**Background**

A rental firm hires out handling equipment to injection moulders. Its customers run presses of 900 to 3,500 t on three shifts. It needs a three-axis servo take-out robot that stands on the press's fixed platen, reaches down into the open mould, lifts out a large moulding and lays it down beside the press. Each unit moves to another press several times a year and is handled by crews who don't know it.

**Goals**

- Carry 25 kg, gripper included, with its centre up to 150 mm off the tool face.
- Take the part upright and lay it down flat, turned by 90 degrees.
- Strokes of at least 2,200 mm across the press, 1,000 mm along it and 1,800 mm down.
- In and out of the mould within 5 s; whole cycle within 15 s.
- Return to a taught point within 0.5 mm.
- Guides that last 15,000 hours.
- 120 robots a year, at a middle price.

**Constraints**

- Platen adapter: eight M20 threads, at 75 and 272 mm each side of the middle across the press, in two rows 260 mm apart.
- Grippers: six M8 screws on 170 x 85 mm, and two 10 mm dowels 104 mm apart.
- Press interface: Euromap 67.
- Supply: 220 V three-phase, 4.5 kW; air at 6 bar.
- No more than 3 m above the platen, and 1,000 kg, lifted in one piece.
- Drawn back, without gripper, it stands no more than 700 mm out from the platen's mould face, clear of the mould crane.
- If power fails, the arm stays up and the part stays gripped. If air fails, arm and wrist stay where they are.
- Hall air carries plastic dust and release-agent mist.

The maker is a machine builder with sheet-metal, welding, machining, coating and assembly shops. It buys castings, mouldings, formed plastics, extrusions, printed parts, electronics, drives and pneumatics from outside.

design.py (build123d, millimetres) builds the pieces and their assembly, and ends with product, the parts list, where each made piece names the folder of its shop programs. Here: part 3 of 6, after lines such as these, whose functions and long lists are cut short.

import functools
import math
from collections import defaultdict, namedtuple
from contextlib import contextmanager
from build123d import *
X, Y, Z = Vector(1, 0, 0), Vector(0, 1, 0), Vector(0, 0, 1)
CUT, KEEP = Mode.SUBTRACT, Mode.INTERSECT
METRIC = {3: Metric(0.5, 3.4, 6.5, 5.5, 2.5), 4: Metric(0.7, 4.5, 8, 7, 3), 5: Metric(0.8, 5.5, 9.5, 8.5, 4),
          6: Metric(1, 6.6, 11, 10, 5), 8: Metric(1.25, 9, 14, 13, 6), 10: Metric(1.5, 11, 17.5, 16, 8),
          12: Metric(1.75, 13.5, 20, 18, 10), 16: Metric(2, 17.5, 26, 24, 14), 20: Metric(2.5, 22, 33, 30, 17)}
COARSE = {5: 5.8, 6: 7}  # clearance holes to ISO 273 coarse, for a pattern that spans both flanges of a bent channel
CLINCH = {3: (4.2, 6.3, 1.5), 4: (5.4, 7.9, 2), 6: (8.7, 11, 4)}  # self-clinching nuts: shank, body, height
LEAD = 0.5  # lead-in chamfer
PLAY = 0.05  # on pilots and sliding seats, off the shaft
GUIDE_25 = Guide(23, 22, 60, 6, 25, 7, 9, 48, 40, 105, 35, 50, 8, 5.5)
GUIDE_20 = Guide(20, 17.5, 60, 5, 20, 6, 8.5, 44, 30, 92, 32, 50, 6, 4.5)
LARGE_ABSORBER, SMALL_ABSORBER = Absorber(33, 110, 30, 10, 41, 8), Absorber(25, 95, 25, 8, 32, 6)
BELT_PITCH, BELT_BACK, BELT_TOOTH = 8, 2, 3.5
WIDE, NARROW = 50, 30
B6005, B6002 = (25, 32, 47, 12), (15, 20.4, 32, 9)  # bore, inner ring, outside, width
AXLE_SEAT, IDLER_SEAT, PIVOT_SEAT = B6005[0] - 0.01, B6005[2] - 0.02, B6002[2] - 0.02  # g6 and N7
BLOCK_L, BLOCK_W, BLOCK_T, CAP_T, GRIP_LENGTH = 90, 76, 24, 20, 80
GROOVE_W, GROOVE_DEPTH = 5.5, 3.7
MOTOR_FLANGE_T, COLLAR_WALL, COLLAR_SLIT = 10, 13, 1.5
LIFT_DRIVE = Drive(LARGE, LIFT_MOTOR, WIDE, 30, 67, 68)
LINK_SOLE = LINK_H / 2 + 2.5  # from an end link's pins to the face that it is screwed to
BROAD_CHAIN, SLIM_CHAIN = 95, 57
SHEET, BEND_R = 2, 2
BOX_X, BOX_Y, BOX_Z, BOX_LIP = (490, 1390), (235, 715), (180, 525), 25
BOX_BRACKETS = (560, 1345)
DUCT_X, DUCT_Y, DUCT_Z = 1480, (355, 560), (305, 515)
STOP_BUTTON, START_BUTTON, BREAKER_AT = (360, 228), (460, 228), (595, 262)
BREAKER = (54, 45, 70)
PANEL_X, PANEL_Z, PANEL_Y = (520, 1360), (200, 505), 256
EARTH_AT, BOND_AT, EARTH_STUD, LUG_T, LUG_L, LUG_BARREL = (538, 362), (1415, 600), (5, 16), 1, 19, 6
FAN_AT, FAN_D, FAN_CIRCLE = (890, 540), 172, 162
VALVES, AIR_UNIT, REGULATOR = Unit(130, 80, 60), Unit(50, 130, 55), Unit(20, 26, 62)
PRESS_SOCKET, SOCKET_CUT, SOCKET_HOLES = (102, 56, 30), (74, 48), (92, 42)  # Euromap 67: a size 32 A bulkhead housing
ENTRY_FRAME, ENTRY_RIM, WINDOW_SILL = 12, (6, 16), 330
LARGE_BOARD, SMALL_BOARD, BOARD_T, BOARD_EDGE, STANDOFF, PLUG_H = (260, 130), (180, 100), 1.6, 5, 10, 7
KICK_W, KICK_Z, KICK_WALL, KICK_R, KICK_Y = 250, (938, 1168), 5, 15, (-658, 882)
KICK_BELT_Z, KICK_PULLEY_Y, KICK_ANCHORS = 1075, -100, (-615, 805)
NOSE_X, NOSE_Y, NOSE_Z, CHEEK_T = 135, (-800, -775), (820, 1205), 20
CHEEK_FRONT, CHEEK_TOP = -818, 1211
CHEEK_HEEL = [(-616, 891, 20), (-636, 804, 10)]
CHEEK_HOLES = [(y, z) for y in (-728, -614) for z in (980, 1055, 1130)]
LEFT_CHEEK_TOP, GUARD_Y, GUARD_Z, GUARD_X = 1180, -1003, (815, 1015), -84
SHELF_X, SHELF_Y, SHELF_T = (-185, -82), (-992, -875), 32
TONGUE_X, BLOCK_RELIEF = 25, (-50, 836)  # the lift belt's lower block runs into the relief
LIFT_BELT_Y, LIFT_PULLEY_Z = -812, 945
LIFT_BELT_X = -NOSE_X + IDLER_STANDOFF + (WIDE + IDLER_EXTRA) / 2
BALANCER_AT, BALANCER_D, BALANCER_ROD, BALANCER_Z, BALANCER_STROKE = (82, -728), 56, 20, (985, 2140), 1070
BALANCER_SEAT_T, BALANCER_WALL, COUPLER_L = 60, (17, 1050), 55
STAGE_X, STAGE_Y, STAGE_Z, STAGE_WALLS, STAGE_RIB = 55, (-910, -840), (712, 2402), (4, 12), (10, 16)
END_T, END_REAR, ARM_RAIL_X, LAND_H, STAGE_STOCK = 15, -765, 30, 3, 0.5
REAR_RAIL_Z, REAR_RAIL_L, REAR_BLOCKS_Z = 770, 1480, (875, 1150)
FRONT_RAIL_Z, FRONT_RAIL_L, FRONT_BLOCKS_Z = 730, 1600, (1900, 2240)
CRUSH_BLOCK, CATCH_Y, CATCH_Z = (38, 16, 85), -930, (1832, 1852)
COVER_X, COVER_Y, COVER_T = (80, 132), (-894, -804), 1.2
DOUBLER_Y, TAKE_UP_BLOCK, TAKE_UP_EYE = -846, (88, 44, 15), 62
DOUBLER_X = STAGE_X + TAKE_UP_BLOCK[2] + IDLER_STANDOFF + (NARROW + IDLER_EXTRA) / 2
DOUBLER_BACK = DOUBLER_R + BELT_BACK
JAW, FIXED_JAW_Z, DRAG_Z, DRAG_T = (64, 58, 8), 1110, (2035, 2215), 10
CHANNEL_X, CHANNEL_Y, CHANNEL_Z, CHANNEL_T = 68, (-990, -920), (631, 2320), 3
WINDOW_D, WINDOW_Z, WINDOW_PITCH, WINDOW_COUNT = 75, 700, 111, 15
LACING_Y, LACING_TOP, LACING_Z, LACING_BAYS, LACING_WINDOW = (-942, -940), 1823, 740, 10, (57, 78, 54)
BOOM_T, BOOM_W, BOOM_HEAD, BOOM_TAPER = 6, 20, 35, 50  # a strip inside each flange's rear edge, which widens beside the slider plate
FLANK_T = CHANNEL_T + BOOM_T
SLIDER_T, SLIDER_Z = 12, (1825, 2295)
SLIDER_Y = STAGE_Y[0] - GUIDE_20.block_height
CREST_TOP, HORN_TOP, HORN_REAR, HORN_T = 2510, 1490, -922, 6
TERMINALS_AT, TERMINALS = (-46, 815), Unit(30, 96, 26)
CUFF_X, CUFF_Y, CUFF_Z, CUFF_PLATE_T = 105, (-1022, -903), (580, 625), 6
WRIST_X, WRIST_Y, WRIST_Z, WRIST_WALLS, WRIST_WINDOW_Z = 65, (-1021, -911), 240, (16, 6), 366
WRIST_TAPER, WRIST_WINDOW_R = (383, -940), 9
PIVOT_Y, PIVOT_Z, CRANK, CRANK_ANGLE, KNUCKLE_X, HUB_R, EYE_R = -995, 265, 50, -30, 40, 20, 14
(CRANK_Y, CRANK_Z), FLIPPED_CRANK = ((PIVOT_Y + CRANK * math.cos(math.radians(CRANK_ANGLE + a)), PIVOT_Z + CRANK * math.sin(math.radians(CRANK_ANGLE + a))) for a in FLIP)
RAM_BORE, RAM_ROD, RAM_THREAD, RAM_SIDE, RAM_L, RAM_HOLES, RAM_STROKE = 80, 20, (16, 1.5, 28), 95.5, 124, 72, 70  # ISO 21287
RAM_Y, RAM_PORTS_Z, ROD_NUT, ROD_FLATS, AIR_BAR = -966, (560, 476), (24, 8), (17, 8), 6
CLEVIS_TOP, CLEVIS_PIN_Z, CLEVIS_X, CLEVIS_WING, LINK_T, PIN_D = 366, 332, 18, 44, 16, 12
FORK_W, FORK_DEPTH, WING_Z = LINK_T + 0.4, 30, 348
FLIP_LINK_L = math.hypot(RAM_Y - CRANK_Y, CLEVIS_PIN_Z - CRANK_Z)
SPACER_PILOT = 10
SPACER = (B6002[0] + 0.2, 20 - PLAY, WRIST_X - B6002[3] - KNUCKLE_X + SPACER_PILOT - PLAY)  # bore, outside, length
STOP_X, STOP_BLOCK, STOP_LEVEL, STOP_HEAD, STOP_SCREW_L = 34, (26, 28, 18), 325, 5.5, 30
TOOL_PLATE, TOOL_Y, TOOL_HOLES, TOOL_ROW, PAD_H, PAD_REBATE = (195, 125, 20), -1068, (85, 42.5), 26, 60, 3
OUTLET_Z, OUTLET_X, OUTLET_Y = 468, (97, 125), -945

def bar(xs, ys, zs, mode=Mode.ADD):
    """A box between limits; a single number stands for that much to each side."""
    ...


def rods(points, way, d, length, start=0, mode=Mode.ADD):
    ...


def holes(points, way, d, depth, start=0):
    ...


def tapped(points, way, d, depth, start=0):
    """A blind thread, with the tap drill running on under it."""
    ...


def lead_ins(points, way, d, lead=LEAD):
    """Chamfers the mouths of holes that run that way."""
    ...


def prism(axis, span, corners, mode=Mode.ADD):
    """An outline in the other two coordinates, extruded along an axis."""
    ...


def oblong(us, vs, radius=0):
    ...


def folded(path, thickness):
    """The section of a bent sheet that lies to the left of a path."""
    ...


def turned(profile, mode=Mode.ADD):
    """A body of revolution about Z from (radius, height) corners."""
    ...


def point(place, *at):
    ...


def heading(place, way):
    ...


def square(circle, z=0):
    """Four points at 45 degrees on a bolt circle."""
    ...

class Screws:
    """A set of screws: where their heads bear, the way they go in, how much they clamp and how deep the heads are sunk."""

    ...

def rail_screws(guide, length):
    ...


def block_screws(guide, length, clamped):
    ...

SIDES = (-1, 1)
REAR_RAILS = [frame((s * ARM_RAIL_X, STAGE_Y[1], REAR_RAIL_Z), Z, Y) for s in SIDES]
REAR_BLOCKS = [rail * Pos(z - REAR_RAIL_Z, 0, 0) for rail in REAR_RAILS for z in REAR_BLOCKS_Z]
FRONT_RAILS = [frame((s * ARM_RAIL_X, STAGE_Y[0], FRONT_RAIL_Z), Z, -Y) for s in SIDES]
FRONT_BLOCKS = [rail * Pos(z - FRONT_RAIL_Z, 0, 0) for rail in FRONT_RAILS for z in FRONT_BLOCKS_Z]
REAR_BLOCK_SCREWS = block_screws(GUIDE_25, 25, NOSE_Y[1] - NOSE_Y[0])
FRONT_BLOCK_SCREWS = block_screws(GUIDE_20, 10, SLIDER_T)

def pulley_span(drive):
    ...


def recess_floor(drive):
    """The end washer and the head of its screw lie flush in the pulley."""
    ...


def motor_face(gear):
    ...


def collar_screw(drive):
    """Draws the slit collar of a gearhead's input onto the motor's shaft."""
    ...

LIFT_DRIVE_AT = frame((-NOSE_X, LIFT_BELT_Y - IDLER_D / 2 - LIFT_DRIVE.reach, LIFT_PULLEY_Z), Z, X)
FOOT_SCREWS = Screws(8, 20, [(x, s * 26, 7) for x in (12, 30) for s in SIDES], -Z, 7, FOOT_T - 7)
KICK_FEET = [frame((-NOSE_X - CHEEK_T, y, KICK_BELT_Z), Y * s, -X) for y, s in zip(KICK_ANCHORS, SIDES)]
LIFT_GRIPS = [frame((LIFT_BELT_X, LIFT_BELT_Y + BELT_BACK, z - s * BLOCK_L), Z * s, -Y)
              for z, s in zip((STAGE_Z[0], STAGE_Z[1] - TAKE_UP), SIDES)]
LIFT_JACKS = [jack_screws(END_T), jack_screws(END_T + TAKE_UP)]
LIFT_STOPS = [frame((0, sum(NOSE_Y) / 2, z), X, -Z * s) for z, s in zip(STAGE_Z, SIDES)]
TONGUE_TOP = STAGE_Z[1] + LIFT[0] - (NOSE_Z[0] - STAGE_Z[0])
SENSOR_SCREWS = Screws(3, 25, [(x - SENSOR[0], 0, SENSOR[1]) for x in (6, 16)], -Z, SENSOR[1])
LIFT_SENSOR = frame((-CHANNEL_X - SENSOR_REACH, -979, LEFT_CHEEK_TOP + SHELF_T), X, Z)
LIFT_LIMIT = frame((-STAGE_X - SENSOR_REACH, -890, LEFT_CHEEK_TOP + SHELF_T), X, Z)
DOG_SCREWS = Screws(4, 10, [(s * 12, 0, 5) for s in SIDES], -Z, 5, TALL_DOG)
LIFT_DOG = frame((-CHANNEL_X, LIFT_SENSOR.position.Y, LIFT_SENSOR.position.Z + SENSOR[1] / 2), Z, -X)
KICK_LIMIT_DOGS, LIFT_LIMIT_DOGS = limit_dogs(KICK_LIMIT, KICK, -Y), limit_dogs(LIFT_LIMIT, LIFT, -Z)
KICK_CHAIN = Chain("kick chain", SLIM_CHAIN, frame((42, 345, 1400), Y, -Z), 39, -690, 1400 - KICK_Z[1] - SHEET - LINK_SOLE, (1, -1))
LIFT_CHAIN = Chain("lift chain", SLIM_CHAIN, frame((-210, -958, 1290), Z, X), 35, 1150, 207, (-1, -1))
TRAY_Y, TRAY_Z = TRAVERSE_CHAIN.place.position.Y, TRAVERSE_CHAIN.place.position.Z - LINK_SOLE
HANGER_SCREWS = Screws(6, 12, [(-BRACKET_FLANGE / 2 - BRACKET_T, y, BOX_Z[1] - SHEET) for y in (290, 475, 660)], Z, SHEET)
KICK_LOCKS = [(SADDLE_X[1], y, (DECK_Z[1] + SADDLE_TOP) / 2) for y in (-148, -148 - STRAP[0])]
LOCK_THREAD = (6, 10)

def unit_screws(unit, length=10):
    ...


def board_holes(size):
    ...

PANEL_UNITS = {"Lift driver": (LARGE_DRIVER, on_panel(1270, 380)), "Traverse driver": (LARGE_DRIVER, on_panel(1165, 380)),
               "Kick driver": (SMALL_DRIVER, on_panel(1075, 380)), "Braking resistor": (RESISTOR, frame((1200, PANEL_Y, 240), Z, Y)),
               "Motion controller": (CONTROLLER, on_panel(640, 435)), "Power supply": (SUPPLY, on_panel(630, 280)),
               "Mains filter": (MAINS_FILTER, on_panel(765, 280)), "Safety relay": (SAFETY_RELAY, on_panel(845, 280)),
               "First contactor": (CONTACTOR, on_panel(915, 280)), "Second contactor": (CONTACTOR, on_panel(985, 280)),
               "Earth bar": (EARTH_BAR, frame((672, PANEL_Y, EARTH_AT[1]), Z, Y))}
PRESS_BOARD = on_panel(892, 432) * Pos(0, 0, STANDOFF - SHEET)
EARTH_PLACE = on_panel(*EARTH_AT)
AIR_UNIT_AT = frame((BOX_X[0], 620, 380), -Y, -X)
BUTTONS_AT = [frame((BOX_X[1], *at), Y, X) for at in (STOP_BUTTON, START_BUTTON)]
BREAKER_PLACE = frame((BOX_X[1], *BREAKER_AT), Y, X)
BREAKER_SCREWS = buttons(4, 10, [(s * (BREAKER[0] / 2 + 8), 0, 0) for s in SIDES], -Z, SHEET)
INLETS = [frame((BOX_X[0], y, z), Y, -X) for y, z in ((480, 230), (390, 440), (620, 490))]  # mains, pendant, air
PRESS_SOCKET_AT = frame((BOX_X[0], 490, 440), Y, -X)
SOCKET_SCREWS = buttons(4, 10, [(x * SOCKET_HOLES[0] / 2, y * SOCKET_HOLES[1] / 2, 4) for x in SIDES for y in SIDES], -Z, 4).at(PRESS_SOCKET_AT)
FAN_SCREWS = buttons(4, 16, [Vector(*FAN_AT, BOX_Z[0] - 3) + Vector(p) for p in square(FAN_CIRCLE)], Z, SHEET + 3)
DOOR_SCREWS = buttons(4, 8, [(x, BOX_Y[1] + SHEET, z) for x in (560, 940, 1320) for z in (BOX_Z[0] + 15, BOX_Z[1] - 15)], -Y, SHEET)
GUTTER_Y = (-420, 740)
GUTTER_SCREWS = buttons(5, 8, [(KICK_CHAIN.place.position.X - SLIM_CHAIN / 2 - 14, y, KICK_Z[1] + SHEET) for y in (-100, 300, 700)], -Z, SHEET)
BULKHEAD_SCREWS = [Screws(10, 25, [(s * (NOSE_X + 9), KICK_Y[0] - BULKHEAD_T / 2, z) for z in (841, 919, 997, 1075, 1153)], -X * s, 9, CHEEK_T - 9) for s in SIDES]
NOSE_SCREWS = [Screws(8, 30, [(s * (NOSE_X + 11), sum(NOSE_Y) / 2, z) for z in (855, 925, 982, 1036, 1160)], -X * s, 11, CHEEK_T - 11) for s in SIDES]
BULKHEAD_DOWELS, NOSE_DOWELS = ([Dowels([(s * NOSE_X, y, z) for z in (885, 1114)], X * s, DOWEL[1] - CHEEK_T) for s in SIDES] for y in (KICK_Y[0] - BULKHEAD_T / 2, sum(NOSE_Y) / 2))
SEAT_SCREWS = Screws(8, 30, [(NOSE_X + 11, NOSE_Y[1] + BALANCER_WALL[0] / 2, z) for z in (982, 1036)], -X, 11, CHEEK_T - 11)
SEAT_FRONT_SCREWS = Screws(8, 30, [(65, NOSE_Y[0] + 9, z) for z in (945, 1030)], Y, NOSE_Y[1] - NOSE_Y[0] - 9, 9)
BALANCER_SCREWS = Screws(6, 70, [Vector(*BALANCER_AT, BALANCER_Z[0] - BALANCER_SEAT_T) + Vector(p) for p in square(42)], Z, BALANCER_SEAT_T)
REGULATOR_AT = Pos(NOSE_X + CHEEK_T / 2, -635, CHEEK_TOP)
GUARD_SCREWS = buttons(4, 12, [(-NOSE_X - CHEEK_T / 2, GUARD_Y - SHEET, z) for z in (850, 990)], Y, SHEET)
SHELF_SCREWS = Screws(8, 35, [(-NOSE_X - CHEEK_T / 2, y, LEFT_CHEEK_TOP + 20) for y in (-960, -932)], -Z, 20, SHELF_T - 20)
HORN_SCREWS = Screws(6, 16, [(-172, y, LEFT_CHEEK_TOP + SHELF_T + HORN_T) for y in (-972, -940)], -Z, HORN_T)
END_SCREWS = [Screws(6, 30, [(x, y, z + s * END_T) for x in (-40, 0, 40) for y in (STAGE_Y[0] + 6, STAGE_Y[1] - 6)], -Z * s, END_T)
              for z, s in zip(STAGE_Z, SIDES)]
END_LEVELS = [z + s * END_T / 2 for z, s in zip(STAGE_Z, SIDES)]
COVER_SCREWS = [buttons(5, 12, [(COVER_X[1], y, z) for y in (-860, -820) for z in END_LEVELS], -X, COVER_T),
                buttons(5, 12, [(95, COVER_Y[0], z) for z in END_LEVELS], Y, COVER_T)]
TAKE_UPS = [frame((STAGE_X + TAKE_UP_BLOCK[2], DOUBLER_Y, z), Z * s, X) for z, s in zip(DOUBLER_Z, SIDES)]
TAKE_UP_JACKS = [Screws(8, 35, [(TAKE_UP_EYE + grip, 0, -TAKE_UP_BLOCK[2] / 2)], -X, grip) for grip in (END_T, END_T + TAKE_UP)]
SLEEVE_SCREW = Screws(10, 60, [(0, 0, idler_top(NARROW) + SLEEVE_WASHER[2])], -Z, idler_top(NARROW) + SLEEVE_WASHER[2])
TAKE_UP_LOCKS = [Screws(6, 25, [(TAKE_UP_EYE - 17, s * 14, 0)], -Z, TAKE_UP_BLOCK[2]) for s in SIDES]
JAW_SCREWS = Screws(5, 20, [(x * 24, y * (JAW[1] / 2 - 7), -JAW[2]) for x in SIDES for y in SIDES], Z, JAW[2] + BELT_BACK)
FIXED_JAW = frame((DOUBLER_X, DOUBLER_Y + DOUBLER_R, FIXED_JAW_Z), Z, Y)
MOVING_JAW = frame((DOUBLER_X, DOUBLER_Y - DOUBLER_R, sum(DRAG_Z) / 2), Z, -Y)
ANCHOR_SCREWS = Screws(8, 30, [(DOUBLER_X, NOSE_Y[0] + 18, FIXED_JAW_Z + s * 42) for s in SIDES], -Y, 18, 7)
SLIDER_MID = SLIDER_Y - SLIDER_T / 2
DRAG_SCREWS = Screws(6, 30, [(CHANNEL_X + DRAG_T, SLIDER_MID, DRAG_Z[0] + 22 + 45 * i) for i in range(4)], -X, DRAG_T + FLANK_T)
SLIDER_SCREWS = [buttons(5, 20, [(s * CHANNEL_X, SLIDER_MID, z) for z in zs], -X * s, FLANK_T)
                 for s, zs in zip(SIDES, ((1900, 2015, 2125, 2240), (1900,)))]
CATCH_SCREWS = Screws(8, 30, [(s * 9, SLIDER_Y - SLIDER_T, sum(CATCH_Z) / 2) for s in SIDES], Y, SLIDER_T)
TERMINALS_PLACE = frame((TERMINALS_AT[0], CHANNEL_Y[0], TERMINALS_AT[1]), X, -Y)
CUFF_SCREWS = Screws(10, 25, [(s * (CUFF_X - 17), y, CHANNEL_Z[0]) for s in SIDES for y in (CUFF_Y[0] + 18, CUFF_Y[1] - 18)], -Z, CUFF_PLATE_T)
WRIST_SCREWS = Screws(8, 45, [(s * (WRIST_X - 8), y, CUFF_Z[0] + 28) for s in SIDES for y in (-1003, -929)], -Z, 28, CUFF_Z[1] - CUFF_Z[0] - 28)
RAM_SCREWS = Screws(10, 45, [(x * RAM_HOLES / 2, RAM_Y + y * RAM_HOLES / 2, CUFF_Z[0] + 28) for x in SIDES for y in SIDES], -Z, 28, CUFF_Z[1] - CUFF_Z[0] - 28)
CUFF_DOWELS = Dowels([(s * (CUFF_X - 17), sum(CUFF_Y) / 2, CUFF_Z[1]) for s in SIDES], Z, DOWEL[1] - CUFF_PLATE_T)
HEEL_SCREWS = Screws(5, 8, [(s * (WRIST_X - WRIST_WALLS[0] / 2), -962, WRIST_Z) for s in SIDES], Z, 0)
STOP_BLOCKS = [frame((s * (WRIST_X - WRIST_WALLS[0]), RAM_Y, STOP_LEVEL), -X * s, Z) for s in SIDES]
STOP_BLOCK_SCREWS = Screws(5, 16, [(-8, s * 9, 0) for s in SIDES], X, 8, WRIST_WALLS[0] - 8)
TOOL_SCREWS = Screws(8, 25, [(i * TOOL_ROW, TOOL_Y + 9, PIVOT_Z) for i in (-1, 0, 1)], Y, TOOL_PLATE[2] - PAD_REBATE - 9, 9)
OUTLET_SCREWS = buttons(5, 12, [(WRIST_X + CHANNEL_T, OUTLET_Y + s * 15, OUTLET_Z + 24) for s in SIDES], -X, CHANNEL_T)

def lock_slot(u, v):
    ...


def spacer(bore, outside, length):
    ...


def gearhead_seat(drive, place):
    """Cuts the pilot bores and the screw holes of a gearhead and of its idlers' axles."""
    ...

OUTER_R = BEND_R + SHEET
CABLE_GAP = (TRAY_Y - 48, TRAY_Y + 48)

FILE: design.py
def make_chain_gutter():
    x = KICK_CHAIN.place.position.X
    kerb = x - SLIM_CHAIN / 2 - 30
    with BuildPart() as piece:
        prism(Y, GUTTER_Y, folded([(kerb, KICK_Z[1] + 20), (kerb, KICK_Z[1], OUTER_R), (x + SLIM_CHAIN / 2 + 3, KICK_Z[1])], SHEET))
        GUTTER_SCREWS.clear()
        KICK_CHAIN.screws(-1, SHEET).clear()
    return piece.part


# ============================================================================================================= Nose

def make_right_cheek():
    span = (NOSE_X, NOSE_X + CHEEK_T)
    with BuildPart() as piece:
        prism(X, span, [(CHEEK_FRONT, CHEEK_HEEL[1][1], 5), *CHEEK_HEEL[::-1], (-556, 950, 10), (-556, CHEEK_TOP, 10), (CHEEK_FRONT, CHEEK_TOP, 5)])
        holes([(NOSE_X, y, z) for y, z in CHEEK_HOLES], X, 50, CHEEK_T)
        prism(X, span, oblong((-748, -728), (835, 925), 10), CUT)
        BULKHEAD_DOWELS[1].eye(CHEEK_T)
        NOSE_DOWELS[1].eye_and_slot(CHEEK_T)
        for screws in (BULKHEAD_SCREWS[1], NOSE_SCREWS[1], SEAT_SCREWS):
            screws.clear()
        unit_screws(REGULATOR).at(REGULATOR_AT).tap()
        tapped(KICK_LOCKS[1:], -X, *LOCK_THREAD)
    return piece.part


def make_left_cheek():
    span, low, high = (-NOSE_X - CHEEK_T, -NOSE_X), GUARD_Z[0] + SHEET + 1, GUARD_Z[1] - SHEET - 1
    rear, relief = KICK_ANCHORS[0] + 3, BLOCK_RELIEF[1]
    with BuildPart() as piece:
        prism(X, span, [(GUARD_Y, low, 5), (-860, low, 10), (-835, relief, 20), (-775, relief, 20), (-750, low, 10), (-640, low, 5), (rear, 900, 20), (rear, LEFT_CHEEK_TOP, 30),
                        (-975, LEFT_CHEEK_TOP), (-975, high + 12, 11), (-990, high, 11), (GUARD_Y, high, 5)])
        holes([(-NOSE_X, y, z) for y, z in ((-728, 900), (-728, 975), (-728, 1130), (-860, 1100), (-925, 1100))], -X, 50, CHEEK_T)
        gearhead_seat(LIFT_DRIVE, LIFT_DRIVE_AT)
        BULKHEAD_SCREWS[0].clear()
        NOSE_SCREWS[0].clear()
        BULKHEAD_DOWELS[0].eye(CHEEK_T)
        NOSE_DOWELS[0].eye_and_slot(CHEEK_T)
        FOOT_SCREWS.at(KICK_FEET[0]).tap(CHEEK_T)
        SHELF_SCREWS.tap()
        GUARD_SCREWS.tap()
    return piece.part


def make_nose_plate():
    """The lift's shock absorbers meet its lower edge and its tongue."""
    (low, high), (x, z) = NOSE_Z, BLOCK_RELIEF
    with BuildPart() as piece:
        prism(Y, NOSE_Y, [(-NOSE_X, z), (x, z, 11), (x, low), (NOSE_X, low), (NOSE_X, high), (TONGUE_X, high, 20), (TONGUE_X, TONGUE_TOP, 3),
                          (-TONGUE_X, TONGUE_TOP, 3), (-TONGUE_X, high, 20), (-NOSE_X, high)])
        prism(Y, NOSE_Y, oblong(45, (945, 1080), 25), CUT)
        for screws in (*(REAR_BLOCK_SCREWS.at(p) for p in REAR_BLOCKS), ANCHOR_SCREWS, SEAT_FRONT_SCREWS):
            screws.clear()
        for screws, dowels in zip(NOSE_SCREWS, NOSE_DOWELS):
            screws.tap()
            dowels.seat()
    return piece.part


def make_balancer_seat():  # sits in the corner of the nose plate and the right cheek, and is screwed to both
    (x, y), (wall, top), front, low = BALANCER_AT, BALANCER_WALL, NOSE_Y[1], BALANCER_Z[0] - BALANCER_SEAT_T
    with BuildPart() as piece:
        prism(X, (x - 32, NOSE_X), [(front, low), (y + 32, low), (y + 32, BALANCER_Z[0]), (front + wall, BALANCER_Z[0]), (front + wall, top), (front, top)])
        holes([(x, y, BALANCER_Z[0])], -Z, 30, BALANCER_SEAT_T)
        BALANCER_SCREWS.clear()
        SEAT_SCREWS.tap()
        SEAT_FRONT_SCREWS.tap()
    return piece.part


def make_nose_shelf():
    with BuildPart() as piece:
        prism(Z, (LEFT_CHEEK_TOP, LEFT_CHEEK_TOP + SHELF_T), oblong(SHELF_X, SHELF_Y, 3))
        SHELF_SCREWS.clear()
        HORN_SCREWS.tap()
        for sensor in (LIFT_SENSOR, LIFT_LIMIT):
            SENSOR_SCREWS.at(sensor).tap()
    return piece.part


def make_chain_horn():
    """Holds the fixed end of the lift chain, behind a tapered front flange."""
    web, floor, t = LIFT_CHAIN.place.position.X - LINK_SOLE - HORN_T, LEFT_CHEEK_TOP + SHELF_T, HORN_T
    front, r = SHELF_Y[0] - 8, 2 * HORN_T
    with BuildPart() as piece:
        prism(Z, (floor + r + 4, HORN_TOP), folded([(web, HORN_REAR), (web, front, r), (web + 70, front)], t))
        prism(Y, (front, front + t), [(web + 70, floor + 40), (web + 20, HORN_TOP), (web + 70, HORN_TOP)], CUT)
        prism(Y, (front + r + 4, HORN_REAR), folded([(web, floor + 20), (web, floor, r), (-158, floor)], t))
        HORN_SCREWS.clear()
        LIFT_CHAIN.screws(0).tap(t)
    return piece.part


def make_pulley_guard():
    y, (low, high) = GUARD_Y - SHEET, GUARD_Z
    with BuildPart() as piece:
        prism(X, (-NOSE_X - CHEEK_T, GUARD_X), folded([(y + 16, high), (y, high, 3 * SHEET), (y, low, 3 * SHEET), (y + 110, low)], SHEET))
        GUARD_SCREWS.clear()
    return piece.part

def make_belt_anchor():  # the doubling belt's rear run is clamped on it
    with BuildPart() as piece:
        bar((DOUBLER_X - JAW[1] / 2, DOUBLER_X + JAW[1] / 2), (DOUBLER_Y + DOUBLER_BACK, NOSE_Y[0]), (FIXED_JAW_Z - 55, FIXED_JAW_Z + 55))
        for screws in (JAW_SCREWS.at(FIXED_JAW), ANCHOR_SCREWS):
            screws.tap(NOSE_Y[0] - DOUBLER_Y - DOUBLER_BACK)
    return piece.part


def make_belt_jaw():
    with BuildPart() as piece:
        prism(Z, (-JAW[2], 0), oblong(JAW[0] / 2, JAW[1] / 2, 2))
        for x in range(BELT_PITCH // 2 - JAW[0] // 2, JAW[0] // 2, BELT_PITCH):
            prism(Z, (-GROOVE_DEPTH, 0), oblong((x - GROOVE_W / 2, x + GROOVE_W / 2), NARROW / 2 + 2.5, GROOVE_W / 2), CUT)
        JAW_SCREWS.clear()
    return piece.part


# ====================================================================================================== First stage

def stage_section(stock=0):
    """The outline and the hollow of the extrusion. The rails' seats are milled, with a datum land between each pair;
    a rib on the right wall takes the screws that lock the take-ups."""
    x, front, rear = STAGE_X - STAGE_WALLS[0], STAGE_Y[0] + STAGE_WALLS[1], STAGE_Y[1] - STAGE_WALLS[1]
    rib_x, rib_y, outside = STAGE_X - STAGE_RIB[0], rear - STAGE_RIB[1], []
    for y, guide, s in zip(STAGE_Y, (GUIDE_20, GUIDE_25), SIDES):
        land, seat = ARM_RAIL_X - guide.width / 2 + stock, y + s * stock
        outside += [(s * STAGE_X, seat), (s * land, seat), (s * land, y + s * LAND_H), (-s * land, y + s * LAND_H), (-s * land, seat), (-s * STAGE_X, seat)]
    return outside, [(-x, front, 4), (x, front, 4), (x, rib_y - 6, 3), (rib_x, rib_y, 3), (rib_x, rear, 3), (-x, rear, 4)]


def make_first_stage():
    with BuildPart() as piece:
        outside, inside = stage_section()
        prism(Z, STAGE_Z, outside)
        prism(Z, STAGE_Z, inside, CUT)
        for screws in (*(rail_screws(GUIDE_25, REAR_RAIL_L).at(p) for p in REAR_RAILS), *(rail_screws(GUIDE_20, FRONT_RAIL_L).at(p) for p in FRONT_RAILS)):
            screws.tap(STAGE_WALLS[1])
        for place in LIFT_LIMIT_DOGS:
            DOG_SCREWS.at(place).tap(STAGE_WALLS[0])
        for lock, place in zip(TAKE_UP_LOCKS, TAKE_UPS):
            lock.at(place).tap(STAGE_RIB[0])
        for screws in END_SCREWS:
            screws.tap()
    return piece.part


def end_plate(end, lip, tail):
    """An end plate of the first stage: it anchors the lift belt on the left, holds a shock absorber behind and carries the cover on the right."""
    right, nose, wing = COVER_X[1] - COVER_T, COVER_Y[0] + COVER_T, LIFT_BELT_X - BLOCK_W / 2
    span = (END_LEVELS[end] - END_T / 2, END_LEVELS[end] + END_T / 2)
    with BuildPart() as piece:
        prism(Z, span, [(-STAGE_X, STAGE_Y[0], 2), *lip, (STAGE_X, STAGE_Y[0], 2), (STAGE_X, nose, 9), (right, nose, 3), *tail, (wing, END_REAR, 5),
                        (wing, LIFT_BELT_Y - 4, 5), (-STAGE_X, LIFT_BELT_Y - 4, 12)])
        END_SCREWS[end].clear()
        holes([LIFT_STOPS[end].position], heading(LIFT_STOPS[end], -Z), SMALL_ABSORBER.d + 0.5, END_T)
        for screws in (LIFT_JACKS[end].at(LIFT_GRIPS[end]), TAKE_UP_JACKS[end].at(TAKE_UPS[end])):
            screws.clear()
        for screws in COVER_SCREWS:
            screws.tap()
    return piece.part


def make_top_plate():
    return end_plate(1, [], [(COVER_X[1] - COVER_T, END_REAR, 5)])


def make_bottom_plate():
    """Its lip carries the crush block that catches the second stage if the doubling belt breaks, and the balancer pulls on its tail."""
    (x, y), half = BALANCER_AT, CRUSH_BLOCK[0] / 2 + 3
    lip = [(-half, STAGE_Y[0], 9), (-half, CATCH_Y, 2), (half, CATCH_Y, 2), (half, STAGE_Y[0], 9)]
    with BuildPart() as piece:
        add(end_plate(0, lip, [(COVER_X[1] - COVER_T, END_REAR, 20), (x + 20, y + 20, 15), (x - 20, y + 20, 15), (x - 45, END_REAR, 15)]))
        holes([(x, y, STAGE_Z[0])], -Z, METRIC[12].clear, END_T)
    return piece.part


def make_take_up():
    """Carries a pulley of the doubling belt; a jack screw draws it toward the end plate."""
    length, width, t = TAKE_UP_BLOCK
    with BuildPart() as piece:
        prism(Z, (-t, 0), oblong((TAKE_UP_EYE - length, TAKE_UP_EYE), width / 2, 2))
        SLEEVE_SCREW.tap(t)
        TAKE_UP_JACKS[0].tap()
        for lock in TAKE_UP_LOCKS:
            x, y, _ = lock.heads[0]
            prism(Z, (-t, 0), lock_slot(x, y), CUT)
    return piece.part


def make_belt_cover():
    with BuildPart() as piece:
        prism(Z, (STAGE_Z[0] - END_T, STAGE_Z[1] + END_T), folded([(COVER_X[0], COVER_Y[0]), (COVER_X[1], COVER_Y[0], 2 * COVER_T + 1), (COVER_X[1], COVER_Y[1])], COVER_T))
        for screws in COVER_SCREWS:
            screws.clear()
    return piece.part


# ===================================================================================================== Second stage

def make_second_stage():
    x, (front, rear), r = CHANNEL_X, CHANNEL_Y, 2 * CHANNEL_T
    with BuildPart() as piece:
        prism(Z, CHANNEL_Z, folded([(-x, rear), (-x, front, r), (x, front, r), (x, rear)], CHANNEL_T))
        holes([(0, front, WINDOW_Z + i * WINDOW_PITCH) for i in range(WINDOW_COUNT)], Y, WINDOW_D, CHANNEL_T)
        for screws in (DRAG_SCREWS, *SLIDER_SCREWS):
            screws.clear(COARSE[screws.d])
        DOG_SCREWS.at(LIFT_DOG).clinch(CHANNEL_T)
        unit_screws(TERMINALS).at(TERMINALS_PLACE).clinch(CHANNEL_T)
    return piece.part


def make_lacing():  # closes the back of the channel against twisting
    base, half, apex = LACING_WINDOW
    with BuildPart() as piece:
        prism(Y, LACING_Y, oblong(CHANNEL_X - CHANNEL_T, (CHANNEL_Z[0], LACING_TOP)))
        for i in range(LACING_BAYS):
            s, z = SIDES[i % 2], LACING_Z + i * WINDOW_PITCH
            prism(Y, LACING_Y, [(s * base, z - half, 5), (s * base, z + half, 5), (-s * apex, z, 5)], CUT)
    return piece.part


def make_boom():  # stiffens the channel in the kick's direction, from the cuff to beyond the upper blocks; it fits either flange
    rear, foot, (neck, top) = CHANNEL_Y[1], CHANNEL_Z[0], SLIDER_Z
    levels = sorted({head.Z for screws in (DRAG_SCREWS, *SLIDER_SCREWS) for head in screws.heads})
    with BuildPart() as piece:
        prism(X, BOOM_T / 2, [(rear, foot), (rear, top), (rear - BOOM_HEAD, top), (rear - BOOM_HEAD, neck + BOOM_TAPER), (rear - BOOM_W, neck), (rear - BOOM_W, foot)])
        holes([(-BOOM_T / 2, SLIDER_MID, z) for z in levels], X, COARSE[DRAG_SCREWS.d], BOOM_T)
    return piece.part


def make_catch_lug():  # lands on the crush block while all four ball blocks are still on their rails
    with BuildPart() as piece:
        bar(CRUSH_BLOCK[0] / 2 - 1, (SLIDER_Y, STAGE_Y[0] - LAND_H - 2), CATCH_Z)
        CATCH_SCREWS.tap(STAGE_Y[0] - LAND_H - 2 - SLIDER_Y)
    return piece.part


def make_slider_plate():
    with BuildPart() as piece:
        span = (SLIDER_Y - SLIDER_T, SLIDER_Y)
        prism(Y, span, oblong(CHANNEL_X - FLANK_T, SLIDER_Z, 3))
        prism(Y, span, oblong(35, (1975, 2165), 20), CUT)
        for place in FRONT_BLOCKS:
            FRONT_BLOCK_SCREWS.at(place).clear()
        CATCH_SCREWS.clear()
        for screws in (DRAG_SCREWS, *SLIDER_SCREWS):
            screws.tap()
    return piece.part


DRAG_SECTION = folded([(DOUBLER_X + JAW[1] / 2, DOUBLER_Y - DOUBLER_BACK), (CHANNEL_X, DOUBLER_Y - DOUBLER_BACK), (CHANNEL_X, -965)], DRAG_T)


def make_drag_clamp():
    """Reaches under the yellow cover, to the doubling belt's front run."""
    with BuildPart() as piece:
        prism(Z, DRAG_Z, DRAG_SECTION)
        DRAG_SCREWS.clear()
        JAW_SCREWS.at(MOVING_JAW).tap()
    return piece.part


def make_chain_crest():
    """Stands on the second stage and holds the moving end of the lift chain."""
    web = LIFT_CHAIN.links[-1].position.X + LINK_SOLE + CHANNEL_T
    with BuildPart() as piece:
        prism(Z, (CHANNEL_Z[1], CREST_TOP), folded([(web - 45, CHANNEL_Y[0]), (web, CHANNEL_Y[0], CHANNEL_T + 2.5), (web, -929)], CHANNEL_T))
        prism(Y, (CHANNEL_Y[0], CHANNEL_Y[0] + CHANNEL_T), [(web - 45, CHANNEL_Z[1] + 30), (web - 22, CREST_TOP), (web - 45, CREST_TOP)], CUT)
        LIFT_CHAIN.screws(-1).clinch(CHANNEL_T)
    return piece.part


def make_cuff_plate():
    with BuildPart() as piece:
        prism(Z, (CHANNEL_Z[0] - CUFF_PLATE_T, CHANNEL_Z[0]), oblong(CUFF_X, CUFF_Y, 3))
        prism(Z, (CHANNEL_Z[0] - CUFF_PLATE_T, CHANNEL_Z[0]), oblong(CHANNEL_X - 12, (CHANNEL_Y[0] + 12, LACING_Y[0] - 8), 8), CUT)
        CUFF_SCREWS.clear()
        CUFF_DOWELS.eye(CUFF_PLATE_T)
    return piece.part


# ============================================================================================================ Wrist

def make_wrist_flange():
    with BuildPart() as piece:
        prism(Z, CUFF_Z, oblong(CUFF_X, CUFF_Y, 3))
        holes([(0, RAM_Y, CUFF_Z[0])], Z, 76, CUFF_Z[1] - CUFF_Z[0])  # lightens it
        CUFF_SCREWS.tap()
        CUFF_DOWELS.seat()
        WRIST_SCREWS.clear()
        RAM_SCREWS.clear()
    return piece.part


def wrist_section():
    """The fluted extrusion that the wrist body is cut from: its outline and its hollow."""
    (front, rear), x = WRIST_Y, WRIST_X

    def flute(at, along, inward):
        return [tuple(at + along * a + inward * b)[:2] for a, b in ((-4, 0), (-2, 2), (2, 2), (4, 0))]

    rim = [(-x, front, 3), *(p for u in (-42, 42) for p in flute(Vector(u, front), X, Y)), (x, front, 3),
           *(p for v in (-972, -951, -930) for p in flute(Vector(x, v), Y, -X)), (x, rear, 3), (-x, rear, 3),
           *(p for v in (-930, -951, -972) for p in flute(Vector(-x, v), -Y, X))]
    return rim, oblong(x - WRIST_WALLS[0], (front + WRIST_WALLS[1], rear - WRIST_WALLS[1]), 2)


def make_wrist_body(lead=LEAD):
    inner = WRIST_X - WRIST_WALLS[0]
    with BuildPart() as piece:
        rim, hollow = wrist_section()
        prism(Z, (WRIST_Z, CUFF_Z[0]), rim)
        prism(Z, (WRIST_Z, CUFF_Z[0]), hollow, CUT)
        prism(X, WRIST_X, [(WRIST_Y[1], WRIST_TAPER[0]), (WRIST_TAPER[1], WRIST_Z), (WRIST_Y[1], WRIST_Z)], CUT)
        prism(Y, (WRIST_Y[0], WRIST_Y[0] + WRIST_WALLS[1] + 2), [(-inner, WRIST_Z), (inner, WRIST_Z), (inner, WRIST_WINDOW_Z, WRIST_WINDOW_R), (-inner, WRIST_WINDOW_Z, WRIST_WINDOW_R)], CUT)
        for s in SIDES:
            holes([(s * WRIST_X, PIVOT_Y, PIVOT_Z)], -X * s, PIVOT_SEAT, B6002[3])
            holes([(s * WRIST_X, PIVOT_Y, PIVOT_Z)], -X * s, B6002[2] - 5, WRIST_WALLS[0])
            lead_ins([(s * WRIST_X, PIVOT_Y, PIVOT_Z)], -X * s, PIVOT_SEAT, lead)
        holes([(-WRIST_X, RAM_Y, z) for z in (*RAM_PORTS_Z, sum(RAM_PORTS_Z) / 2)], X, 18, WRIST_WALLS[0])
        WRIST_SCREWS.tap()
        HEEL_SCREWS.tap()
        OUTLET_SCREWS.tap(WRIST_WALLS[0])
        for place in STOP_BLOCKS:
            STOP_BLOCK_SCREWS.at(place).clear()
    return piece.part


PIVOT_SET_SCREW = (6, 20)


def make_pivot_spacer():
    return spacer(*SPACER)


def make_knuckle(lead=LEAD):
    """Turns on the pivot: the tool plate is screwed to its pad, and the link pushes on its forked crank."""
    pad, half, back = TOOL_Y + TOOL_PLATE[2] - PAD_REBATE, (PAD_H - PLAY) / 2, PIVOT_Y + HUB_R
    along = Vector(1, 0).rotate(Axis.Z, CRANK_ANGLE)
    lower, upper = (Vector(CRANK_Y, CRANK_Z) + (along + Z.cross(along) * s) * EYE_R for s in SIDES)
    heel, neck = lower + along * ((PIVOT_Z - half - lower.Y) / along.Y), upper + along * ((back - upper.X) / along.X)
    with BuildPart() as piece:
        prism(X, KNUCKLE_X, [(pad, PIVOT_Z - half), (heel.X, heel.Y, 12), (lower.X, lower.Y, EYE_R), (upper.X, upper.Y, EYE_R), (neck.X, neck.Y, 12),
                             (back, PIVOT_Z + half, 15), (pad, PIVOT_Z + half)])
        for span in (FORK_W / 2, (CLEVIS_X, KNUCKLE_X), (-KNUCKLE_X, -CLEVIS_X)):
            bar(span, (back, CRANK_Y + EYE_R), (CRANK_Z - EYE_R, PIVOT_Z + half), CUT)
        holes([(-KNUCKLE_X, PIVOT_Y, PIVOT_Z)], X, B6002[0], 2 * KNUCKLE_X)
        holes([(0, PIVOT_Y, PIVOT_Z)], -Z, PIVOT_SET_SCREW[0], half)
        holes([(-CLEVIS_X, CRANK_Y, CRANK_Z)], X, PIN_D, 2 * CLEVIS_X)
        for s in SIDES:
            holes([(s * KNUCKLE_X, PIVOT_Y, PIVOT_Z)], -X * s, SPACER[1] + PLAY, SPACER_PILOT)
            lead_ins([(s * KNUCKLE_X, PIVOT_Y, PIVOT_Z)], -X * s, SPACER[1] + PLAY, lead)
            lead_ins([(s * CLEVIS_X, CRANK_Y, CRANK_Z)], -X * s, PIN_D, lead)
        TOOL_SCREWS.tap()
    return piece.part


def make_tool_plate():
    x, z, t = TOOL_PLATE[0] / 2, TOOL_PLATE[1] / 2, TOOL_PLATE[2]
    waist = [(x, -28, 20), (x - 4, -20, 20), (x - 4, 20, 20), (x, 28, 20)]
    with BuildPart() as piece:
        prism(Y, (TOOL_Y, TOOL_Y + t), [(u, PIVOT_Z + v, r) for u, v, r in ((x, -z, 8), *waist, (x, z, 8), (-x, z, 8), *((-u, -v, r) for u, v, r in waist), (-x, -z, 8))])
        bar(x, (TOOL_Y + t - PAD_REBATE, TOOL_Y + t), (PIVOT_Z - PAD_H / 2, PIVOT_Z + PAD_H / 2), CUT)
        holes([(i * TOOL_HOLES[0], TOOL_Y, PIVOT_Z + s * TOOL_HOLES[1]) for i in (-1, 0, 1) for s in SIDES], Y, METRIC[8].clear, t)  # for the M8 screws of a gripper frame
        holes([(2 * s * TOOL_ROW, TOOL_Y, PIVOT_Z) for s in SIDES], Y, 10, t)  # for its two dowels
        TOOL_SCREWS.clear()
    return piece.part


BUSH_D = PIN_D + 2


def make_flip_link(lead=LEAD):  # its chamfers lead it into the forks, and the bushes into it
    with BuildPart() as piece:
        prism(X, LINK_T / 2, oblong(EYE_R - 2, (2 - EYE_R, FLIP_LINK_L + EYE_R - 2), EYE_R - 2))
        holes([(-LINK_T / 2, 0, z) for z in (0, FLIP_LINK_L)], X, BUSH_D, LINK_T)
        if lead:
            chamfer(piece.faces().filter_by(Axis.X).edges(), lead)
    return piece.part


def make_clevis(lead=LEAD):  # its wings land on two stop screws when the plate is upright
    throat = CLEVIS_PIN_Z - EYE_R + FORK_DEPTH
    half = [(CLEVIS_X, CLEVIS_PIN_Z - EYE_R, 0), (CLEVIS_X, WING_Z, 7), (CLEVIS_WING, WING_Z, 0), (CLEVIS_WING, CLEVIS_TOP, 0)]
    with BuildPart() as piece:
        prism(Y, (RAM_Y - EYE_R, RAM_Y + EYE_R), half + [(-x, z, r) for x, z, r in half[::-1]])
        bar(FORK_W / 2, (RAM_Y - EYE_R, RAM_Y + EYE_R), (throat - FORK_DEPTH, throat), CUT)
        holes([(0, RAM_Y, CLEVIS_TOP)], -Z, RAM_THREAD[0], CLEVIS_TOP - throat)
        holes([(-CLEVIS_X, RAM_Y, CLEVIS_PIN_Z)], X, PIN_D, 2 * CLEVIS_X)
        lead_ins([(CLEVIS_X, RAM_Y, CLEVIS_PIN_Z)], -X, PIN_D, lead)
    return piece.part


def headed_pin(d, length, size):
    """A pin under a head at z = 0, with a groove for an E-clip of that thickness at the end of its length."""
    r, head, (groove, _, clip) = d / 2, d / 2 + 2.5, size
    with BuildPart() as piece:
        turned([(0, 3), (head - LEAD, 3), (head, 3 - LEAD), (head, 0), (r, 0), (r, -length), (groove / 2, -length), (groove / 2, -length - clip - 0.05),
                (r, -length - clip - 0.05), (r, -length - 3 + LEAD), (r - LEAD, -length - 3), (0, -length - 3)])
    return piece.part


PIVOT_CLIP, PIN_CLIP = (12, 23.4, 1.3), (9, 18.8, 1.1)  # DIN 6799: groove, outside, thickness
PIVOT_PIN = (B6002[0] - 0.01, 2 * WRIST_X + 0.3, PIVOT_CLIP)
CLEVIS_PIN = (PIN_D - PLAY, 2 * CLEVIS_X + 0.2, PIN_CLIP)


def make_pivot_pin():
    return headed_pin(*PIVOT_PIN)


def make_clevis_pin():  # one at each end of the link
    return headed_pin(*CLEVIS_PIN)


def make_stop_block():
    with BuildPart() as piece:
        bar((0, STOP_BLOCK[0]), STOP_BLOCK[1] / 2, STOP_BLOCK[2] / 2)
        holes([(WRIST_X - WRIST_WALLS[0] - STOP_X, 0, -STOP_BLOCK[2] / 2)], Z, 8, STOP_BLOCK[2])
        STOP_BLOCK_SCREWS.tap()
    return piece.part


def make_outlet_bracket():
    with BuildPart() as piece:
        prism(Y, (OUTLET_Y - 28, OUTLET_Y + 28), folded([(WRIST_X, OUTLET_Z + 36), (WRIST_X, OUTLET_Z - CHANNEL_T, 2 * CHANNEL_T), (OUTLET_X[1] + 14, OUTLET_Z - CHANNEL_T)], CHANNEL_T))
        OUTLET_SCREWS.clear()
        holes([(x, OUTLET_Y, OUTLET_Z) for x in OUTLET_X], -Z, 14.5, CHANNEL_T)
    return piece.part


# ====================================================================================================== Control box

BOX_WINDOW, BOX_WINDOW_R = (CABLE_GAP, (WINDOW_SILL, WINDOW_SILL + 116)), 15
ENTRY_SCREWS = Screws(4, 20, [(BOX_X[1] - SHEET - ENTRY_FRAME, TRAY_Y + y * 30, z + s * ENTRY_RIM[1] / 2) for y in SIDES for z, s in zip(BOX_WINDOW[1], SIDES)], X, ENTRY_FRAME)


def make_box_shell():
    """Both ends and the top."""
    (x0, x1), (z0, z1) = BOX_X, BOX_Z
    with BuildPart() as piece:
        prism(Y, (BOX_Y[0], BOX_Y[1] - SHEET), folded([(x1, z0), (x1, z1, OUTER_R), (x0, z1, OUTER_R), (x0, z0)], SHEET))
        prism(X, (x1 - SHEET, x1), oblong(*BOX_WINDOW, BOX_WINDOW_R), CUT)
        holes([p.position for p in BUTTONS_AT], -X, 22.5, SHEET)
        prism(X, (x1 - SHEET, x1), oblong(*((at - size / 2 - 0.3, at + size / 2 + 0.3) for at, size in zip(BREAKER_AT, BREAKER))), CUT)
        BREAKER_SCREWS.at(BREAKER_PLACE).clear()
        for place, d in zip(INLETS, (25, 28, 16)):
            holes([place.position], X, d + 0.5, SHEET)
        prism(X, (x0, x0 + SHEET), oblong(*((at - size / 2, at + size / 2) for at, size in zip(tuple(PRESS_SOCKET_AT.position)[1:], SOCKET_CUT)), 3), CUT)
        for screws in (unit_screws(AIR_UNIT).at(AIR_UNIT_AT), SOCKET_SCREWS, ENTRY_SCREWS):
            screws.clinch(SHEET)
        for x in BOX_BRACKETS:
            HANGER_SCREWS.at(Pos(x, 0, 0)).clear()
    return piece.part


def make_box_pan():
    """The front and the floor."""
    with BuildPart() as piece:
        prism(X, (BOX_X[0] + SHEET, BOX_X[1] - SHEET), folded([(BOX_Y[0], BOX_Z[1] - OUTER_R), (BOX_Y[0], BOX_Z[0], OUTER_R), (BOX_Y[1] - SHEET, BOX_Z[0])], SHEET))
        bar((BOX_X[0] + OUTER_R, BOX_X[1] - OUTER_R), (BOX_Y[0], BOX_Y[0] + SHEET), (BOX_Z[1] - OUTER_R, BOX_Z[1] - SHEET))
        holes([(*FAN_AT, BOX_Z[0])], Z, FAN_D - 26, SHEET)
        FAN_SCREWS.clear()
    return piece.part


def make_door_frame():
    span = (BOX_Y[1] - SHEET, BOX_Y[1])
    with BuildPart() as piece:
        prism(Y, span, oblong(BOX_X, BOX_Z, OUTER_R))
        prism(Y, span, oblong((BOX_X[0] + BOX_LIP, BOX_X[1] - BOX_LIP), (BOX_Z[0] + BOX_LIP, BOX_Z[1] - BOX_LIP), 10), CUT)
        DOOR_SCREWS.clinch(SHEET)
    return piece.part


def make_box_door():
    span = (BOX_Y[1], BOX_Y[1] + SHEET)
    with BuildPart() as piece:
        prism(Y, span, oblong((BOX_X[0] + 3, BOX_X[1] - 3), (BOX_Z[0] + 3, BOX_Z[1] - 3), 8))
        for x in range(1020, 1320, 20):
            prism(Y, span, oblong((x - 3, x + 3), (390, 470), 3), CUT)
        DOOR_SCREWS.clear()
    return piece.part


def make_cable_duct():
    (front, rear), wall = DUCT_Y, BOX_X[1]
    with BuildPart() as piece:
        prism(Z, DUCT_Z, folded([(wall, front), (DUCT_X, front, 4 * SHEET), (DUCT_X, rear, 4 * SHEET), (wall, rear)], SHEET))
    return piece.part


def make_mounting_panel():
    (low, high), wall = PANEL_Z, BOX_Y[0] + SHEET
    with BuildPart() as piece:
        prism(X, PANEL_X, folded([(wall, low), (PANEL_Y, low, OUTER_R), (PANEL_Y, high, OUTER_R), (wall, high)], SHEET))
        for unit, place in PANEL_UNITS.values():
            unit_screws(unit).at(place).clinch(SHEET)
        holes([point(PRESS_BOARD, *p) for p in board_holes(LARGE_BOARD)], -Y, 4.2, STANDOFF)
        holes([EARTH_PLACE.position], -Y, EARTH_STUD[0], SHEET)
    return piece.part


def circuit_board(size):
    with BuildPart() as piece:
        prism(Z, (0, BOARD_T), oblong(size[0] / 2, size[1] / 2))
        holes(board_holes(size), Z, 3.2, BOARD_T)
    return piece.part


def make_press_board():
    return circuit_board(LARGE_BOARD)


def make_valve_board():
    return circuit_board(SMALL_BOARD)


# ===================================================================================================== Bought parts

def hexagon(across, z0, z1, mode=Mode.ADD):
    prism(Z, (z0, z1), [tuple(Vector(across / math.sqrt(3), 0).rotate(Axis.Z, 60 * i))[:2] for i in range(6)], mode)


@functools.cache
def make_screw(kind, d, length):
    """ISO 4762 socket cap screw or ISO 7380 button head screw."""
    r, tip = d / 2, [(0, -length), (d / 2 - 0.5, -length), (d / 2, 0.5 - length), (d / 2, 0)]
    with BuildPart() as piece:
        if kind == "Cap screw":
            head = METRIC[d].head / 2
            turned([*tip, (head, 0), (head, 0.9 * d), (head - 0.1 * d, d), (0, d)])
            hexagon(METRIC[d].key, 0.45 * d, d, CUT)
        else:
            turned([*tip, (1.9 * r, 0), (1.9 * r, 0.08 * d), (1.45 * r, 0.36 * d), (0.76 * r, 0.55 * d), (0, 0.55 * d)])
            hexagon(METRIC[d].key * 0.75, 0.2 * d, d, CUT)
    return piece.part


def make_dowel(d, length):
    with BuildPart() as piece:
        turned([(0, 0), (0.4 * d, 0), (d / 2, 0.1 * d), (d / 2, length - 0.1 * d), (0.4 * d, length), (0, length)])
    return piece.part


def make_ring(bore, outside, width):
    with BuildPart() as piece:
        turned(oblong((bore / 2, outside / 2), (0, width)))
    return piece.part


def make_nut(d, across, height):
    with BuildPart() as piece:
        hexagon(across, 0, height)
        holes([(0, 0, 0)], Z, d, height)
    return piece.part


def make_lock_nut(d, across, height):
    """ISO 7040 nut with a nylon insert."""
    with BuildPart() as piece:
        hexagon(across, 0, height)
        rods([(0, 0, height)], Z, 0.9 * across, height / 3)
        holes([(0, 0, 0)], Z, d, 2 * height)
    return piece.part


def make_clinch_nut(d):
    shank, body, height = CLINCH[d]
    with BuildPart() as piece:
        turned([(d / 2, -0.9), (shank / 2, -0.9), (shank / 2, 0), (body / 2, 0), (body / 2, height), (d / 2, height)])
    return piece.part


def make_rod(d, length):
    """A stud."""
    with BuildPart() as piece:
        rods([(0, 0, 0)], Z, d, length)
    return piece.part


def make_set_screw():
    d, length = PIVOT_SET_SCREW
    with BuildPart() as piece:
        turned([(0, -length), (d / 2 - 0.6, -length), (d / 2, 0.6 - length), (d / 2, 0), (0, 0)])
        hexagon(d / 2, -d, 0, CUT)
    return piece.part


def make_clip(groove, outside, thickness):
    with BuildPart() as piece:
        add(make_ring(groove, outside, thickness))
        prism(Z, (0, thickness), [(0, -0.42 * groove), (outside, -0.42 * groove), (outside, 0.42 * groove), (0, 0.42 * groove)], CUT)
    return piece.part


def rail_section(guide, more=0):
    w, h = guide.width / 2 + more, guide.height
    half = [(w, 0), (w, 0.3 * h), (w - 3, 0.42 * h), (w - 3, 0.58 * h), (w, 0.7 * h), (w, h - 2), (w - 2, h + more)]
    return half + [(-u, v) for u, v in half[::-1]]


def make_rail(guide, length):
    with BuildPart() as piece:
        prism(X, (0, length), rail_section(guide))
        rail_screws(guide, length).clear(guide.hole)
    return piece.part


def make_block(guide):
    """A ball block with its end wipers and grease nipple."""
    steel = guide.block_length / 2 - 12
    with BuildPart() as piece:
        prism(X, steel, oblong(guide.block_width / 2, (guide.gap, guide.block_height)))
        prism(X, guide.block_length / 2, oblong(guide.block_width / 2 - 0.5, (guide.gap, guide.block_height - 1), 2))
        rods([(guide.block_length / 2, 0, guide.block_height - 7)], X, 6, 4)
        prism(X, guide.block_length / 2, rail_section(guide, 0.08), CUT)
        holes([(h.X, h.Y, guide.block_height) for h in block_screws(guide, 0, 0).heads], -Z, guide.screw, guide.depth)
    return piece.part

def make_gearhead(gear):
    face = -gear.plate
    with BuildPart() as piece:
        r, waist = gear.d / 2, face - gear.body / 2
        turned([(0, face + 5), (gear.pilot / 2 - PLAY - LEAD, face + 5), (gear.pilot / 2 - PLAY, face + 5 - LEAD), (gear.pilot / 2 - PLAY, face), (r, face),
                (r, waist + 6), (r - 2, waist + 4), (r - 2, waist - 4), (r, waist - 6), (r, face - gear.body), (0, face - gear.body)])
        holes([(0, 0, face + 5)], -Z, gear.shaft + 10.2, gear.body + 5)
        holes(square(gear.circle, face), -Z, gear.screw, 2 * gear.screw)
    return piece.part


def make_adapter(drive):
    gear, motor, face = drive.gearhead, drive.motor, motor_face(drive.gearhead)
    with BuildPart() as piece:
        prism(Z, (face, face + gear.adapter), oblong(gear.d / 2, gear.d / 2, 10))
        holes([(0, 0, face)], Z, motor.shaft + 2 * COLLAR_WALL + 6, gear.adapter)
        holes([(0, 0, face)], Z, motor.pilot, 5)
        holes(square(motor.circle, face), Z, motor.screw, 14)
        holes(collar_screw(drive).heads, Y, 14, gear.d / 2)
    return piece.part


def make_input_hub(drive):
    gear, motor, start = drive.gearhead, drive.motor, motor_face(drive.gearhead) + 6
    with BuildPart() as piece:
        rods([(0, 0, start)], Z, gear.shaft + 10, gear.adapter + gear.body / 2 - 6.1)
        rods([(0, 0, start)], Z, motor.shaft + 2 * COLLAR_WALL, gear.adapter - 7)
        holes([(0, 0, start)], Z, motor.shaft, motor.shaft_length - 5)
        bar((0, gear.d / 2), COLLAR_SLIT / 2, (start, start + motor.shaft_length - 5), CUT)
        bar((-motor.shaft / 2 - 2.7, 0), 3, (start, start + motor.shaft_length - 5), CUT)
        collar_screw(drive).clear()
        collar_screw(drive).tap(20)
    return piece.part


def shaft_end(drive):
    return recess_floor(drive) - 0.5


def make_output_shaft(drive):
    gear, shoulder, end = drive.gearhead, pulley_span(drive)[0], shaft_end(drive)
    r, root = (gear.shaft - 0.02) / 2, -gear.plate - gear.body / 2
    with BuildPart() as piece:
        turned([(0, root), (r + 5, root), (r + 5, shoulder), (r, shoulder), (r, end - LEAD), (r - LEAD, end), (0, end)])
        bar((r - 3, r + gear.key_rise), gear.key / 2 - 0.02, (shoulder + 1, end - 1))
        holes([(0, 0, end)], -Z, gear.end_screw, 24)
    return piece.part


Plug = namedtuple("Plug", "root d box end way")


def motor_plugs(motor):
    """The power plug and the encoder plug: straight ones, or elbows on a terminal box."""
    side, power, encoder = motor.flange / 2, -0.45 * motor.length, -0.9 * motor.length
    if not motor.elbows:
        return [Plug(Vector(side, 0, z), d, 0, Vector(side + 28, 0, z), X) for z, d in ((power, 22), (encoder, 18))]
    return [Plug(root, d, box, root + X * rise + way * reach, way)
            for root, d, box, rise, way, reach in ((Vector(side, 0, power), 46, 55, 138, Z, 125), (Vector(side, 20, encoder), 42, 30, 122, (Z - Y).normalized(), 90))]


def make_stator(motor):
    side, notch = motor.flange / 2, motor.circle / 2 * math.cos(math.radians(45)) - METRIC[motor.screw].head / 2 - 2
    arm = [(side, -notch, 2), (side, notch, 2), (notch, notch, 5)]
    with BuildPart() as piece:
        prism(Z, (-MOTOR_FLANGE_T, 0), oblong(side, side, 8))
        prism(Z, (-motor.length, -MOTOR_FLANGE_T), [(*tuple(Vector(u, v).rotate(Axis.Z, 90 * i))[:2], r) for i in range(4) for u, v, r in arm])
        turned([(0, -motor.length), (side - 8, -motor.length), (side - 10, -motor.length - motor.encoder, 10), (0, -motor.length - motor.encoder)])
        rods([(0, 0, 0)], Z, motor.pilot - PLAY, 4)
        for root, d, box, end, way in motor_plugs(motor):
            if box:
                knee, bend = Vector(end.X, root.Y, root.Z), 0.7 * d
                bar((side, side + box), (root.Y - 0.62 * d, root.Y + 0.5 * d), (root.Z - 0.55 * d, root.Z + 0.8 * d))
                rods([root], X, d - 3, knee.X - bend - side)
                rods([knee], -X, d, 14, bend)
                with BuildSketch(Plane(knee - X * bend, z_dir=X)):
                    Circle(d / 2 - 3)
                revolve(axis=Axis(knee - X * bend + way * bend, X.cross(way)), revolution_arc=90)
                rods([knee], way, d + 2, 24, bend)
                rods([knee], way, d - 18, (end - knee).length - bend, bend)
            else:
                rods([root - X], X, d, end.X - side + 1)
        holes([(0, 0, 4)], -Z, motor.shaft + 0.2, 30)
        holes([(0, 0, -20)], -Z, 0.5 * motor.flange + 1, motor.length - 35)
        holes(square(motor.circle), -Z, METRIC[motor.screw].clear, MOTOR_FLANGE_T)
    return piece.part


def make_rotor(motor):
    with BuildPart() as piece:
        rods([(0, 0, -21)], Z, motor.shaft - 0.02, 21 + motor.shaft_length)
        rods([(0, 0, -20.2)], -Z, 0.5 * motor.flange, motor.length - 35.4)
        bar((-motor.shaft / 2 - 2.5, 2 - motor.shaft / 2), 2.98, (7, motor.shaft_length - 1))
    return piece.part
